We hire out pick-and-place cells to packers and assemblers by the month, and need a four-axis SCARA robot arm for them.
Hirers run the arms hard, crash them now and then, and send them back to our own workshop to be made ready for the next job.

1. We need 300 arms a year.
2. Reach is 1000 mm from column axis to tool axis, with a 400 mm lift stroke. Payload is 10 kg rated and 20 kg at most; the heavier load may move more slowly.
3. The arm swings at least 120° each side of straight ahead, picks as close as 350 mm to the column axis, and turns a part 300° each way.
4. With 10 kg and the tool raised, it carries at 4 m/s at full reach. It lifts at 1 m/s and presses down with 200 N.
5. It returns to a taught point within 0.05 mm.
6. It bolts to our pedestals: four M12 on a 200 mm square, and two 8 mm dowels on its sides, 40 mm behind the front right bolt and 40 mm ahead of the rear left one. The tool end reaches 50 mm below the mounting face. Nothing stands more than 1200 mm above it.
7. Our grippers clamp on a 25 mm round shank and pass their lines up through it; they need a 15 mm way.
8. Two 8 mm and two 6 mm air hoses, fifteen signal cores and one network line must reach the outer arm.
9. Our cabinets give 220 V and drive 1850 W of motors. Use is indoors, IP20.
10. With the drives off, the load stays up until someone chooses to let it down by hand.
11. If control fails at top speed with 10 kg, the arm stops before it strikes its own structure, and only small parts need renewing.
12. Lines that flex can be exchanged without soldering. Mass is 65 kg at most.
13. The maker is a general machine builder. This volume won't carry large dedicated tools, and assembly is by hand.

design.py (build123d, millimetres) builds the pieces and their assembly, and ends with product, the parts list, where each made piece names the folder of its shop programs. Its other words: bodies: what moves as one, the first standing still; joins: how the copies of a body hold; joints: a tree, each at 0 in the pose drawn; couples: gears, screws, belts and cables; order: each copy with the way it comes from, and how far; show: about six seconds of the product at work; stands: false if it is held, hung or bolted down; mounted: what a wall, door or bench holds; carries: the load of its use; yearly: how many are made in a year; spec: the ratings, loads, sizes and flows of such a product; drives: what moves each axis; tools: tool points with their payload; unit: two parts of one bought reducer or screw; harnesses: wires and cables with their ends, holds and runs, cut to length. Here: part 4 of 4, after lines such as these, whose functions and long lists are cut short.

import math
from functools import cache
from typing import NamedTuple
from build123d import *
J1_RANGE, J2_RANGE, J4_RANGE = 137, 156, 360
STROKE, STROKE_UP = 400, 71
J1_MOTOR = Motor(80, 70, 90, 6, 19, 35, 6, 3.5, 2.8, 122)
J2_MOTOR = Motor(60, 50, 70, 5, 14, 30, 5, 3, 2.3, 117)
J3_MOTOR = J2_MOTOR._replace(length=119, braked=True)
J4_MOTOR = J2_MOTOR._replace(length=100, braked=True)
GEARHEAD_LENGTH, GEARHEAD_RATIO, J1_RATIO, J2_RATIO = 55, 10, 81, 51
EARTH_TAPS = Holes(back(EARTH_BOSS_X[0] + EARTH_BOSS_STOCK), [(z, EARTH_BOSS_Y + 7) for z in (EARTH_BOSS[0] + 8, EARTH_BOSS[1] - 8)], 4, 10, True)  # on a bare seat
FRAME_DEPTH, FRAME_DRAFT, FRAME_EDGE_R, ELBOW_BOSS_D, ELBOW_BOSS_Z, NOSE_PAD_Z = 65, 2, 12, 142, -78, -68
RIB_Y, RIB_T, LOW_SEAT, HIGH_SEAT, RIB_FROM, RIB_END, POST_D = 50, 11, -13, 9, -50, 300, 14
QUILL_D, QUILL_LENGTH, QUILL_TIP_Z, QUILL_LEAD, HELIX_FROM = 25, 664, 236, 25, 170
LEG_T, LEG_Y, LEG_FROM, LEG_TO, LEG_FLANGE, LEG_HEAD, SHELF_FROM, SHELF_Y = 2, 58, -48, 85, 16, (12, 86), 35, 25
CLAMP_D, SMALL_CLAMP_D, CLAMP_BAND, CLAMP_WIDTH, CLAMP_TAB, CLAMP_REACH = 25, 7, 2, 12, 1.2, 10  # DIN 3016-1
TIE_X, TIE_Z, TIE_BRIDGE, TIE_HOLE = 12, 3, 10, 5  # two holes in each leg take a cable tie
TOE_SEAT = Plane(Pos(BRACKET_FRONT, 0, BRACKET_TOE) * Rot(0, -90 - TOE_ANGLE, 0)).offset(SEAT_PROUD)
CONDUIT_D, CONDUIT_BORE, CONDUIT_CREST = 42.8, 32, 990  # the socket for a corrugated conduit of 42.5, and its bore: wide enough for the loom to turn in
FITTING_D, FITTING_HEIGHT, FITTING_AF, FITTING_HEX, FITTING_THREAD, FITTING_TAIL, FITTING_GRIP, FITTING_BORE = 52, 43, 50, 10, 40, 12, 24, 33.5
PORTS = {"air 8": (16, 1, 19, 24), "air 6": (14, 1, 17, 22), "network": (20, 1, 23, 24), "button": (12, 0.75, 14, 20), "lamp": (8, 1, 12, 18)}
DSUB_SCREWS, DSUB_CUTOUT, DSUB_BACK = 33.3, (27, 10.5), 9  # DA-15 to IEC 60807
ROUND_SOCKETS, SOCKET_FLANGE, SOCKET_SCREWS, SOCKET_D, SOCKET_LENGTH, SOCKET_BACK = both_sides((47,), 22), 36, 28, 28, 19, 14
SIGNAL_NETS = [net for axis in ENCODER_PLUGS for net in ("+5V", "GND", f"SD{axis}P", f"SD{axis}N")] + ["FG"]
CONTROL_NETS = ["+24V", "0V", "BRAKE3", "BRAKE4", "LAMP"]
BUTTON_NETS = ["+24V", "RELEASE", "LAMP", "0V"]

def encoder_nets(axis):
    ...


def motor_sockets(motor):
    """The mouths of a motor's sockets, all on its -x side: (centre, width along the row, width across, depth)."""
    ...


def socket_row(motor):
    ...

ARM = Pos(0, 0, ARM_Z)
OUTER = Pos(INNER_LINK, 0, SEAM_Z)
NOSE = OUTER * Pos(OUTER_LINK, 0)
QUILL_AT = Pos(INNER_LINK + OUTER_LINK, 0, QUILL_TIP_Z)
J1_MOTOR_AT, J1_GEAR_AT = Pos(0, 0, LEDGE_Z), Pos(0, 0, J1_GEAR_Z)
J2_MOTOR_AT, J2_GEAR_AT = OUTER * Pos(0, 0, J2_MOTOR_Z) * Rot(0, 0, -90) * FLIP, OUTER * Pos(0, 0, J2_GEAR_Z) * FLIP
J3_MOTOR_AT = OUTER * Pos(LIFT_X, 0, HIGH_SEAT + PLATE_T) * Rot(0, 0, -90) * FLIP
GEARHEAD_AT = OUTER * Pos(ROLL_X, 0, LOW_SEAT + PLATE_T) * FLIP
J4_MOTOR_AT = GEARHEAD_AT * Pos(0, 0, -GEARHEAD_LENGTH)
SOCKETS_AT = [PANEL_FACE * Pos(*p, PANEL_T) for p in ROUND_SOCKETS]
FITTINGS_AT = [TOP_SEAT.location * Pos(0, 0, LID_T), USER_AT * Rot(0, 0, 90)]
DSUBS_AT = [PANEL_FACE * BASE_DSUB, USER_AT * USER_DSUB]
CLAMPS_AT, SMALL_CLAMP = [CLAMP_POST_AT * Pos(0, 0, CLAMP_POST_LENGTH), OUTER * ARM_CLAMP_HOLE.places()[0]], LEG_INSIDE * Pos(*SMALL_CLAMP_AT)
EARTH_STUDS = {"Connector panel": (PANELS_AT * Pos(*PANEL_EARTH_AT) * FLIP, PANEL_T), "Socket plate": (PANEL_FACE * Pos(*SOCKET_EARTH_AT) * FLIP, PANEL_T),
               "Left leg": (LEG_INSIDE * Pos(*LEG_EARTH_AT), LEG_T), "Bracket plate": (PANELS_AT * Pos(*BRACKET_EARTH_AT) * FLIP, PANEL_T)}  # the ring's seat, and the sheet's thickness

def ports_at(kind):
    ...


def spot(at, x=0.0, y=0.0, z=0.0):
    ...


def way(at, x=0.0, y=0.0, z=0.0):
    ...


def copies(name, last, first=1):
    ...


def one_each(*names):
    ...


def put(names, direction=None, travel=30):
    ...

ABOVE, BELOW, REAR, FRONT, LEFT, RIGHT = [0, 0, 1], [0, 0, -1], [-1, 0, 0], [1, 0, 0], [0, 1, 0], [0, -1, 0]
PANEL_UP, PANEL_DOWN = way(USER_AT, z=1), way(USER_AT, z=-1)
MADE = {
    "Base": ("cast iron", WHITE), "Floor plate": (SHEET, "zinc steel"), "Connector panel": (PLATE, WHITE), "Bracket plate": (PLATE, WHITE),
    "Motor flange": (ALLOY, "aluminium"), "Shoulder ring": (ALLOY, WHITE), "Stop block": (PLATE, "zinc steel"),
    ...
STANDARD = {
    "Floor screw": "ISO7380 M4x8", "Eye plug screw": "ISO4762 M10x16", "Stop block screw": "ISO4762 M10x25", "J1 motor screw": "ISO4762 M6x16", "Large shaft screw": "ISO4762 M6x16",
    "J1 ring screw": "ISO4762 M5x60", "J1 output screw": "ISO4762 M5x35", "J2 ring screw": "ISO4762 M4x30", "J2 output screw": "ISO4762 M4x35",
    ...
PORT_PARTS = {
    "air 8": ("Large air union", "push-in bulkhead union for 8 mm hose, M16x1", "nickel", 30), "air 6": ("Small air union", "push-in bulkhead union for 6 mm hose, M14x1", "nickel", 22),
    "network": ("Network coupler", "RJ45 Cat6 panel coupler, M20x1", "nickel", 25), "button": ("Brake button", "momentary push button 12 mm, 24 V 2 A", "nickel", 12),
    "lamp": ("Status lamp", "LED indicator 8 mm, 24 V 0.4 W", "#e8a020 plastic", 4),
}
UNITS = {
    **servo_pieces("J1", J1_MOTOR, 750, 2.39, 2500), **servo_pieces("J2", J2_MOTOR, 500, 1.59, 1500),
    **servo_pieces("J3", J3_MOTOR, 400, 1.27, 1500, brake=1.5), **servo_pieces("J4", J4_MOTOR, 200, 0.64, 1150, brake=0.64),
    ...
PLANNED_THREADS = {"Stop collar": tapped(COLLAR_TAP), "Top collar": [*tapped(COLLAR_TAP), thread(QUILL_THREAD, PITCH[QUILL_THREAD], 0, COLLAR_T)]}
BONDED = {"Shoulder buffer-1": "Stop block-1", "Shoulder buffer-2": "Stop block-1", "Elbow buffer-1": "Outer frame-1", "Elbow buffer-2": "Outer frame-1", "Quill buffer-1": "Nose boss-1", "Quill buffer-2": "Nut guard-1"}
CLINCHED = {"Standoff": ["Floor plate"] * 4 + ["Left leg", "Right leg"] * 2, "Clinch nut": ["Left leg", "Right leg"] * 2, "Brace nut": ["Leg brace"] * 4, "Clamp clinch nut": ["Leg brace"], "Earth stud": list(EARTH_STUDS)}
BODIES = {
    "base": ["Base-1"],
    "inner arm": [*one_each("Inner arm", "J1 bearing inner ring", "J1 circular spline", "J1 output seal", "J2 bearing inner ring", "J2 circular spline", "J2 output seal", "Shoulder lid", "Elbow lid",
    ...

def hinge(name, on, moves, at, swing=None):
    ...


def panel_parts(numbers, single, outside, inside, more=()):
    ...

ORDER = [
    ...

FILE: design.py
    # The sockets are mounted on the bench, with the far ends of their leads free. The panel then lies behind the open base while these are bolted and plugged in through the window.
    {"group": "connector panel", "steps": [
        put("Connector panel-1"), put("Earth stud-1", REAR),
        {"group": "socket plate", "steps": [put("Socket plate-1"), put("Earth stud-2", REAR), put(one_each("Power socket", "Signal socket"), REAR), put(copies("Socket screw", 8), REAR), put("Earth nut-2", FRONT)]},
        put("@socket plate", REAR), put(copies("Socket plate screw", 6), REAR), put("Earth nut-1", FRONT), *panel_parts((1, 2), 1, REAR, FRONT)]},
    put(copies("Earth screw", 2), REAR),
    put("@connector panel", REAR), put(copies("Panel screw", 4), REAR), put("Bracket back lid-1", REAR), put(copies("Bracket lid screw", 4), REAR),
    put("Bracket toe lid-1", way(TOE_SEAT.location, z=1)), put(copies("Bracket lid screw", 14, 11), way(TOE_SEAT.location, z=1)),
]


# Supply, all from the cabinet, which holds the fuses, the four drivers with their overload trips and the two-channel stop circuit that cuts them:
#   motor phases, 220 V, through the power socket: J1 4.8 A, J2 3.4 A, J3 2.8 A, J4 1.6 A (three times that for seconds), each with its earth wire, to which J1's screen is crimped;
#   24 V, 0.7 A, through the power socket to the brake board: the J3 and J4 brakes (0.3 A each, from the drivers' relays or the release button) and the lamp;
#   5 V, 0.4 A, through the signal socket to the encoder board: four encoders, each with its RS-485 pair; the board's 3.6 V cell keeps their counts.
# Socket plate, connector panel, base and outer arm each have an earth wire from a pin of their own; the sockets' plated flanges are screwed to the socket plate's bare zinc.
# A lead joins the bracket plate to the base, and the toothed washers of the bracket's four screws cut through the plate's coat.
# An encoder cable's screen is the net FG: it passes each plug on a pin of its own, and the encoder board's screws bond it to the base. Its 5 V lose 0.1 V on the way.
# The round sockets' contacts are crimped and potted, so nothing live lies open in the base. The arm's loom has a latching plug, a hose end or a ring at every end.
# The user's 15 cores, network line and four air hoses run straight from the connector panel to the user panel; the cores' screen ends on the D-sub shells.
# In the arm's loom, motors and brakes have fine-stranded single wires, which bear 1700 degrees of twist a metre and more; every signal line beside them is screened.
MOTORS = {1: (J1_MOTOR, J1_MOTOR_AT, 4.8, BELOW), 2: (J2_MOTOR, J2_MOTOR_AT, 3.4, FRONT), 3: (J3_MOTOR, J3_MOTOR_AT, 2.8, REAR), 4: (J4_MOTOR, J4_MOTOR_AT, 1.6, None)}
ARM_AXES = (2, 3, 4)
COLOURS = ["white", "brown", "green", "yellow", "grey", "pink", "blue", "red", "black", "violet", "grey-pink", "red-blue", "white-green", "brown-green", "white-yellow", "yellow-brown"]  # DIN 47100
HOSES = [(f"air{d}{'ab'[k]}", d, size, k) for d, size in ((8, "Large"), (6, "Small")) for k in (0, 1)]
PIN_PITCH = 3.8
POWER_PINS = [(k - (count - 1) / 2, (row - 3) * math.sqrt(3) / 2) for row, count in enumerate((1, 4, 5, 6, 5, 4, 1)) for k in range(count)]  # in pitches
POWER_LEADS = {"plate pe": POWER_PINS[:1], "panel pe": POWER_PINS[4:5], "arm": POWER_PINS[1:4] + POWER_PINS[5:20], "base pe": POWER_PINS[20:21], "p1": POWER_PINS[21:25]}
FIRST_PIN = {"power": 1, "earth": 13, "control": 14}  # of the arm's lead: four for each motor, then earth, then the 24 V lines
# Where the arm's loom meets the panels' leads: the plug, its place, and the way the loom leaves it
INLINE = {"motors": ("Mini-Fit 2x7", [-52, 52, 105], 1), "control": ("Micro-Fit 2x3", [-88, 58, 105], 1),
          "user0": ("Micro-Fit 2x8", [-112, -52, 88], 1), "user1": ("Micro-Fit 2x8", spot(OUTER, 64, -50, 72), -1)}
USER_NETS = [f"USER{k}" for k in range(1, 16)] + ["SCREEN"]
ROBOT_WIRE = "PTFE flex 600 V"
SOCKETS_MOUNTED, BASE_OPEN = "Socket screw-1", "Earth screw-1"


def motor_end(axis, socket):
    motor, at, _, leaves = MOTORS[axis]
    plug = {"power": "Mini-Fit 2x2", "encoder": "Micro-Fit 2x4", "brake": "Micro-Fit 2x1"}[socket]
    return {"on": f"J{axis} motor-1", "by": plug, "at": spot(at, *motor_sockets(motor)[socket][0]), "out": way(at, x=-1), "row": way(at, *socket_row(motor)),
            "keyed": "axis number on a sleeve"} | ({"exit": leaves} if leaves else {})


def power_end(name):
    pins = [spot(SOCKETS_AT[0], x * PIN_PITCH, y * PIN_PITCH, -SOCKET_BACK) for x, y in POWER_LEADS[name]]
    return {"on": "Power socket-1", "by": "lead", "at": [round(sum(v) / len(pins), 1) for v in zip(*pins)], "out": FRONT, "pins": {str(k + 1): pin for k, pin in enumerate(pins)}}


def inline_end(name, other):
    plug, at, up = INLINE[name]
    end = {"by": plug, "at": at, "out": [0, 0, -up if other == "Arm" else up], "row": FRONT, "mates": f"{other}.{name}"}
    return end | ({"body": "outer arm"} if name == "user1" else {"after": BASE_OPEN, "fitted_in_place": True})


def ring_end(copy, seat, leaves, after):
    return {"on": copy, "by": "ring M4", "at": spot(seat), "out": leaves, "row": way(seat, z=1), "after": after}


def stud_end(sheet, leaves):
    k = list(EARTH_STUDS).index(sheet) + 1
    return ring_end(f"Earth stud-{k}", EARTH_STUDS[sheet][0], leaves, f"Earth nut-{k}")


def boss_end(k, leaves):
    return ring_end(f"Earth screw-{k}", EARTH_TAPS.places()[k - 1], leaves, BASE_OPEN)


def earth_wire(start, end):
    return ["PE", start, end, f"AWG16 green-yellow {ROBOT_WIRE}"]


def earth_lead(name, after, start, end, *run):
    return {"name": name, "after": after, "ends": {"start": start, "end": end}, "runs": [["start", *run, "end"]], "wires": [earth_wire("start.1", "end.1")]}


def port_end(kind, index, by):
    at = ports_at(kind)[index]
    return {"on": f"{PORT_PARTS[kind][0]}-{index + 1}", "by": by, "at": spot(at, z=-PORTS[kind][3]), "out": way(at, z=-1), "row": way(at, x=1)}


def motor_cores(axis):
    amps = MOTORS[axis][2]
    return [(f"U{axis}", "brown", amps), (f"V{axis}", "black", amps), (f"W{axis}", "grey", amps), ("PE", "green-yellow", 0)]


def motor_wires(axis, *ends):
    firsts = [FIRST_PIN["power"] + 4 * (axis - 2) if name in ("arm", "motors") else 1 for name in ends]
    return [[net, *(f"{name}.{first + k}" for name, first in zip(ends, firsts)), f"AWG20 {colour} {ROBOT_WIRE}", amps] for k, (net, colour, amps) in enumerate(motor_cores(axis))]


def straight_cable(kind, d, start, end, nets, amps):
    return {"kind": kind, "d": d, "from": start, "to": end, "cores": [[net, str(k + 1), str(k + 1), *(("clear", 0) if net in ("FG", "SCREEN") else (COLOURS[k], amps))] for k, net in enumerate(nets)]}


def control_wires(start, end, first=1):
    return [[net, f"{start}.{first + k}", f"{end}.{k + 1}", f"AWG24 {colour} {ROBOT_WIRE}", 0.6] for k, (net, colour) in enumerate(zip(CONTROL_NETS, ("red", "blue", "white", "violet", "orange")))]


def encoder_cable(axis):
    return straight_cable("7x0.08 screened twisted pair torsion robot cable", 4.4, f"b{axis}", f"e{axis}", encoder_nets(axis), 0.1)  # three pairs and the screen's drain


def user_cable(start, end):
    return straight_cable("16x0.14 screened torsion robot cable", 6.9, start, end, USER_NETS, 0.5)  # fifteen cores and the drain


def user_lead(name, k, after, *run, **holds):
    socket = {"on": f"User socket-{k + 1}", "by": "lead", "at": spot(DSUBS_AT[k], z=-DSUB_BACK), "out": way(DSUBS_AT[k], z=-1), "row": way(DSUBS_AT[k], x=1), "pitch": 1.4}
    return {"name": name, "after": after, "ends": {"socket": socket, f"user{k}": inline_end(f"user{k}", "Arm")}, "holds": holds, "runs": [{"via": ["socket", *run, f"user{k}"], "cover": "sleeve"}],
            "wires": [[net, f"socket.{pin + 1}", f"user{k}.{pin + 1}", f"AWG26 {COLOURS[pin]} PTFE", 0.5] for pin, net in enumerate(USER_NETS)]}


def board_end(axis):
    return {"board": "Encoder board-1", "ref": f"J{axis}", "keyed": "axis number on a sleeve"}


def in_arm(x, y, z):
    return spot(OUTER, x, y, z)


def brake_lead(axis, *run):
    return {"name": f"J{axis} brake", "after": "Plate screw-1", "ends": {"board": {"board": "Brake board-1", "ref": f"J{axis}", "keyed": "by the lead's length"}, "coil": motor_end(axis, "brake")},
            "runs": [{"via": ["board", *run, "coil"], "cover": "twisted"}], "wires": [[f"COIL{axis}", "board.1", "coil.1", "AWG22 red", 0.3], ["0V", "board.2", "coil.2", "AWG22 black", 0.3]]}


def clamp_hold(name, at, d, closed_after):
    return {"by": name, "at": spot(at, 0, d / 2 + CLAMP_REACH, d / 2 + CLAMP_BAND), "along": way(at, x=1), "after": closed_after}


def leg_tie(side, x, z, d, along):
    return {"tie": "Left leg-1" if side > 0 else "Right leg-1", "at": in_arm(x, side * (LEG_Y - d / 2), z), "along": along}


def tail(hold, end, length, *points):
    return {"via": [hold, length, *points, end]} | ({"cover": "sleeve"} if end in SLEEVED else {})


SLEEVED = ("motors", "control", "left tie", "m2", "m3", "m4", "brakes", "leg clamp")
# The tails let the connector panel come 120 mm out and turn aside, to change the cell.
BASE_TAILS = {"motors": 135, "control": 120, "b2": 185, "b3": 185, "b4": 190, "user0": 116, "lan0": 200, "air8a0": 215, "air8b0": 212, "air6a0": 190, "air6b0": 188}
# Under its clamp the loom parts, and passes the elbow's motor on both sides.
ARM_TAILS = {
    "arm clamp": {"left tie": [120, (-56, 16, 5), (-28, 45, 0)], "right tie": [120, (-56, -16, 5), (-28, -45, 1)]},
    "left tie": {"m2": [60, (26, 46, 16)], "e2": [90, (42, 46, 26)], "m4": [140, (46, 20, 45)], "e4": [155, (44, 30, 70)], "brakes": [85, (42, 30, 26)], "stud": [80, (56, 52, 10)], "lan1": [165, (46, 36, 60)],
                 "leg clamp": [135, (42, 44, 40), (38, 48, 85)]},
    "right tie": {"user1": [95], "air8a1": [185, (44, -38, 50)], "air8b1": [195, (48, -22, 55)], "air6a1": [185, (38, -42, 50)], "air6b1": [200, (40, -20, 60), (38, -8, 100)]},
    "leg clamp": {"m3": [135], "e3": [155]}}
CONDUIT_ENDS = [spot(at, z=FITTING_HEIGHT - FITTING_GRIP / 2) for at in FITTINGS_AT]
ARCH_R = CONDUIT_ENDS[1][0] / 2
ARCH = [[round(ARCH_R * (1 - math.cos(a))), 0, round(CONDUIT_CREST - ARCH_R * (1 - math.sin(a)))] for a in map(math.radians, range(15, 180, 25))]

HARNESSES = [
    {"name": "Arm", "after": "@user panel",
     "ends": {**{name: inline_end(name, other) for name, other in zip(INLINE, ("Panel", "Panel", "Base user lead", "Arm user lead"))},
              **{f"b{axis}": board_end(axis) | {"after": "Clamp post screw-1", "fitted_in_place": True} for axis in ARM_AXES},
              **{f"{letter}{axis}": motor_end(axis, socket) for axis in ARM_AXES for letter, socket in (("m", "power"), ("e", "encoder"))},
              "stud": stud_end("Left leg", BELOW), "brakes": {"board": "Brake board-1", "ref": "J1"},
              **{f"lan{k}": port_end("network", k, "RJ45") for k in (0, 1)},
              **{f"{name}{end}": port_end(f"air {d}", k + 2 * end, "fitting") for name, d, _, k in HOSES for end in (0, 1)}},
     "holds": {"base clamp": clamp_hold("Cable clamp-1", CLAMPS_AT[0], CLAMP_D, "Clamp post screw-1"), "arm clamp": clamp_hold("Cable clamp-2", CLAMPS_AT[1], CLAMP_D, "Clamp screw-2"),
               "leg clamp": clamp_hold("Small cable clamp-1", SMALL_CLAMP, SMALL_CLAMP_D, "Clamp screw-3"),
               "left tie": leg_tie(1, TIE_X, TIE_Z, 16, FRONT), "right tie": leg_tie(-1, TIE_X, TIE_Z, 20, FRONT),
               # The fittings hold only the conduit, which swivels in them. The lines lie untied and greased for 1.72 m from clamp to clamp, and their sections fill 38% of its bore.
               # Both joints at their ends twist them by 170 degrees a metre; the stiffest, the 8 mm hoses, bear 250. The fittings stand here as holds
               "bracket": {"by": "Conduit fitting-1", "at": CONDUIT_ENDS[0], "along": ABOVE, "after": "@top lid"}, "elbow": {"by": "Conduit fitting-2", "at": CONDUIT_ENDS[1], "along": PANEL_DOWN}},
     "runs": [*[tail("base clamp", end, length) for end, length in BASE_TAILS.items()],
              {"via": ["base clamp", 574, [-126, 0, 236], [-175, 0, 270], [-192, 0, 318], [-192, 0, 440], [-165, 0, 484], [-60, 0, 560], [-18, 0, 585], "bracket"], "cover": "sleeve"},
              {"via": ["bracket", 970, *ARCH, "elbow"], "cover": f"conduit {CONDUIT_BORE}"},
              {"via": ["elbow", 176, in_arm(-25, 0, 150), in_arm(-49, 0, 96), "arm clamp"], "cover": "sleeve"},
              *[tail(hold, end, length, *[in_arm(*p) for p in points]) for hold, tails in ARM_TAILS.items() for end, (length, *points) in tails.items()]],
     "wires": [*[wire for axis in ARM_AXES for wire in motor_wires(axis, "motors", f"m{axis}")], earth_wire(f"motors.{FIRST_PIN['earth']}", "stud.1"), *control_wires("control", "brakes")],
     "cables": [*map(encoder_cable, ARM_AXES), user_cable("user0", "user1"), {"kind": "Cat6 screened torsion robot cable", "d": 7, "from": "lan0", "to": "lan1"},
                *[{"kind": f"PU hose {d}x{5 if d == 8 else 4}", "d": d, "from": f"{name}0", "to": f"{name}1"} for name, d, *_ in HOSES]]},
    {"name": "Panel", "after": SOCKETS_MOUNTED, "ends": {"arm": power_end("arm"), **{name: inline_end(name, "Arm") for name in ("motors", "control")}}, "holds": {"fork": {"at": [-125, 26, 44], "along": FRONT}},
     "runs": [{"via": ["arm", 40, "fork"], "cover": "sleeve"}, tail("fork", "motors", 108), tail("fork", "control", 85)],
     "wires": [*[wire for axis in ARM_AXES for wire in motor_wires(axis, "arm", "motors")], earth_wire(f"arm.{FIRST_PIN['earth']}", f"motors.{FIRST_PIN['earth']}"),
               *control_wires("arm", "control", FIRST_PIN["control"])]},
    user_lead("Base user lead", 0, "User socket screw-1", 150, [-142, -48, 105], [-132, -54, 58]),
    user_lead("Arm user lead", 1, "@user panel", 92, "tie", 28, tie=leg_tie(-1, 61, 108, 6, BELOW)),
    {"name": "J1 power", "after": SOCKETS_MOUNTED, "ends": {"p1": power_end("p1"), "m1": motor_end(1, "power") | {"after": BASE_OPEN}},
     "runs": [["p1", 305, [-60, 48, 48], [-30, 40, 100], [-57, 14, 160], "m1"]],
     "cables": [{"kind": "4x0.75 screened torsion robot cable", "d": 6.9, "from": "p1", "to": "m1", "cores": [[net, str(k + 1), str(k + 1), *rest] for k, (net, *rest) in enumerate(motor_cores(1))]}]},
    {"name": "J1 encoder", "after": "@floor", "ends": {"b1": board_end(1), "e1": motor_end(1, "encoder")}, "runs": [["b1", 190, "e1"]], "cables": [encoder_cable(1)]},
    {"name": "Signal", "after": SOCKETS_MOUNTED,
     "ends": {"socket": {"on": "Signal socket-1", "by": "lead", "at": spot(SOCKETS_AT[1], z=-SOCKET_BACK), "out": FRONT}, "board": {"board": "Encoder board-1", "ref": "J5", "after": BASE_OPEN}},
     "runs": [["socket", 290, [-90, -40, 50], [-58, -56, 95], [-52, -15, 135], [-53, 20, 90], "board"]], "cables": [straight_cable("17x0.14 screened twisted pair cable", 7.1, "socket", "board", SIGNAL_NETS, 0.1)]},  # eight pairs and the drain
    earth_lead("Socket plate earth", SOCKETS_MOUNTED, power_end("plate pe"), stud_end("Socket plate", ABOVE), 60, [-152, 6, 54], [-166, 0, 60]),
    earth_lead("Panel earth", SOCKETS_MOUNTED, power_end("panel pe"), stud_end("Connector panel", BELOW), 55),
    earth_lead("Base earth", SOCKETS_MOUNTED, power_end("base pe"), boss_end(1, BELOW), 170, [-105, 48, 65], [-140, 50, 100]),
    earth_lead("Bracket earth", "Earth nut-4", stud_end("Bracket plate", BELOW), boss_end(2, ABOVE), 55),
    brake_lead(3, 160, in_arm(80, 38, 45), in_arm(130, 44, 56)), brake_lead(4, 70),
    {"name": "Button and lamp", "after": "@user panel",
     "ends": {"board": {"board": "Brake board-1", "ref": "J2"}, "button": port_end("button", 0, "solder"), "lamp": port_end("lamp", 0, "solder")},
     "holds": {"fork": {"at": in_arm(58, 25, 130), "along": ABOVE}}, "runs": [{"via": ["board", 125, "fork"], "cover": "sleeve"}, ["fork", 55, "button"], ["fork", 40, "lamp"]],
     "wires": [[net, f"board.{k + 1}", end, f"AWG24 {colour}", 0.6] for k, (net, end, colour) in enumerate(zip(BUTTON_NETS, ("button.1", "button.2", "lamp.1", "lamp.2"), ("red", "orange", "yellow", "black")))]},
]

product = {
    "name": "Four-axis SCARA robot, 1000 mm, 20 kg",
    "yearly": 300,
    "pieces": {**{name: {"folder": name.lower().replace(" ", "_"), "material": material, "finish": finish} | ({"threads": PLANNED_THREADS[name]} if name in PLANNED_THREADS else {})
                  for name, (material, finish) in MADE.items()},
               **{name: {"bought": size} | ({"finish": "zinc steel"} if size.startswith("ISO") else {}) for name, size in STANDARD.items()}, **UNITS},
    "bodies": BODIES,
    "joins": [*[[collar, "Quill shaft-1", "clamp"] for collar in one_each("Stop collar", "Top collar")],
              *[[buffer, seat, "glue"] for buffer, seat in BONDED.items()], *[[pin, "Stop block-1", "press"] for pin in copies("Stop block dowel", 2)],
              *[[f"{name}-{k + 1}", f"{sheet}-1", "press"] for name, sheets in CLINCHED.items() for k, sheet in enumerate(sheets)]],  # self-clinching: the sheet flows into their knurls
    # The ranges are the controller's; the buffers of J1 and J2 begin just beyond them, those of the collars within 2 mm.
    "joints": [
        hinge("J1", "base", "inner arm", ARM, J1_RANGE), hinge("J2", "inner arm", "outer arm", J2_GEAR_AT, J2_RANGE), hinge("J4", "outer arm", "spline nut", NOSE * Pos(0, 0, NOSE_PAD_Z), J4_RANGE),
        {"name": "J3", "type": "slide", "on": "spline nut", "moves": "quill", "at": spot(NOSE, z=NOSE_PAD_Z), "axis": ABOVE, "range": [STROKE_UP - STROKE, STROKE_UP]},
        hinge("J1 motor", "base", "J1 rotor", J1_MOTOR_AT), hinge("J2 motor", "outer arm", "J2 rotor", J2_MOTOR_AT),
        hinge("ball nut", "outer arm", "ball nut", NOSE * Pos(0, 0, HIGH_SEAT)), hinge("J3 motor", "outer arm", "J3 rotor", J3_MOTOR_AT),
        hinge("gearhead", "outer arm", "gearhead output", GEARHEAD_AT), hinge("J4 motor", "outer arm", "J4 rotor", J4_MOTOR_AT)],
    "couples": [
        {"follows": "J1 motor", "drive": "J1", "ratio": J1_RATIO, "between": ["J1 wave generator-1", "J1 circular spline-1"], "unit": True},
        {"follows": "J2 motor", "drive": "J2", "ratio": -J2_RATIO, "between": ["J2 wave generator-1", "J2 flexspline-1"], "unit": True},
        # To roll at one height the controller turns the ball nut along with the spline nut; only its share from J3 is coupled here
        {"follows": "ball nut", "drive": "J3", "ratio": -360 / QUILL_LEAD, "between": ["Ball nut-1", "Quill shaft-1"], "unit": True},
        {"follows": "J3 motor", "drive": "ball nut", "between": ["Drive pulley-1", "Screw pulley-1"], "belt": "Lift belt-1"},
        {"follows": "gearhead", "drive": "J4", "between": ["Drive pulley-2", "Spline pulley-1"], "belt": "Roll belt-1"},
        {"follows": "J4 motor", "drive": "gearhead", "ratio": GEARHEAD_RATIO, "between": ["Gearhead input-1", "Gearhead output-1"], "unit": True}],
    # J1 and J2 give what their reducers are rated for; J3 is 1.27 N m x 1.6 on a lead of 25, J4 0.64 N m x 20, both at 90%.
    # The driver holds J4's peak to the 500 N working pull of its belt; its brake gives 6.4 N m at the gearhead and 320 N in the belt.
    # J3's peak also speeds up rotor and nut. The controller scales speed and acceleration to the payload and the quill's reach; with 20 kg, J1 and J2 run at three quarters of their top speeds at most.
    # Tilt in N m, from weight, lift and side load (centripetal share included) at once, with the load's centre 100 under the tip:
    #   load, quill     sideways   upward    shoulder (bears 580)   elbow (258)   spline nut (210)
    #   10 kg, raised   30 m/s2    9 m/s2    503                    207           58
    #   10 kg, out      16         9         514                    236           103
    #   20 kg, raised   14         4         529                    221           58
    #   20 kg, out       7         4         550                    243           89
    "drives": [
        {"joint": "J1", "by": ["J1 motor-1", "J1 rotor-1"], "rated": 150, "peak": 395, "speed": 372, "brake": False},
        {"joint": "J2", "by": ["J2 motor-1", "J2 rotor-1"], "rated": 51, "peak": 127, "speed": 603, "brake": False},
        {"joint": "J3", "by": ["J3 motor-1", "J3 rotor-1"], "rated": 455, "peak": 1300, "speed": 1300, "brake": True, "with": "J4"},
        {"joint": "J4", "by": ["J4 motor-1", "J4 rotor-1"], "rated": 11.5, "peak": 20, "speed": 1400, "brake": True}],
    "tools": [{"on": "Quill shaft-1", "at": spot(QUILL_AT), "payload_kg": 20}],
    "order": ORDER,
    "harnesses": HARNESSES,
    "show": [{"move": {"J1": -50, "J2": -45, "J3": 60}, "seconds": 1}, {"move": {"J3": -200}, "seconds": 0.6}, {"move": {"J3": 60}, "seconds": 0.6},
             {"move": {"J1": 35, "J2": 100, "J4": 180}, "seconds": 1.5}, {"move": {"J3": -200, "J4": 270}, "seconds": 0.7}, {"move": {"J3": 60}, "seconds": 0.6},
             {"move": {"J1": 0, "J2": 0, "J3": 0, "J4": 0}, "seconds": 1.2}],
    "carries": [{"on": ["Quill shaft-1"], "newtons": 200}],
    "stands": False,
    "mounted": ["Base-1"],  # on a pedestal: the quill reaches 93 under the foot
    "spec": {"grams": 56000, "volts": 220, "watts": 1850, "ip": 20},
}
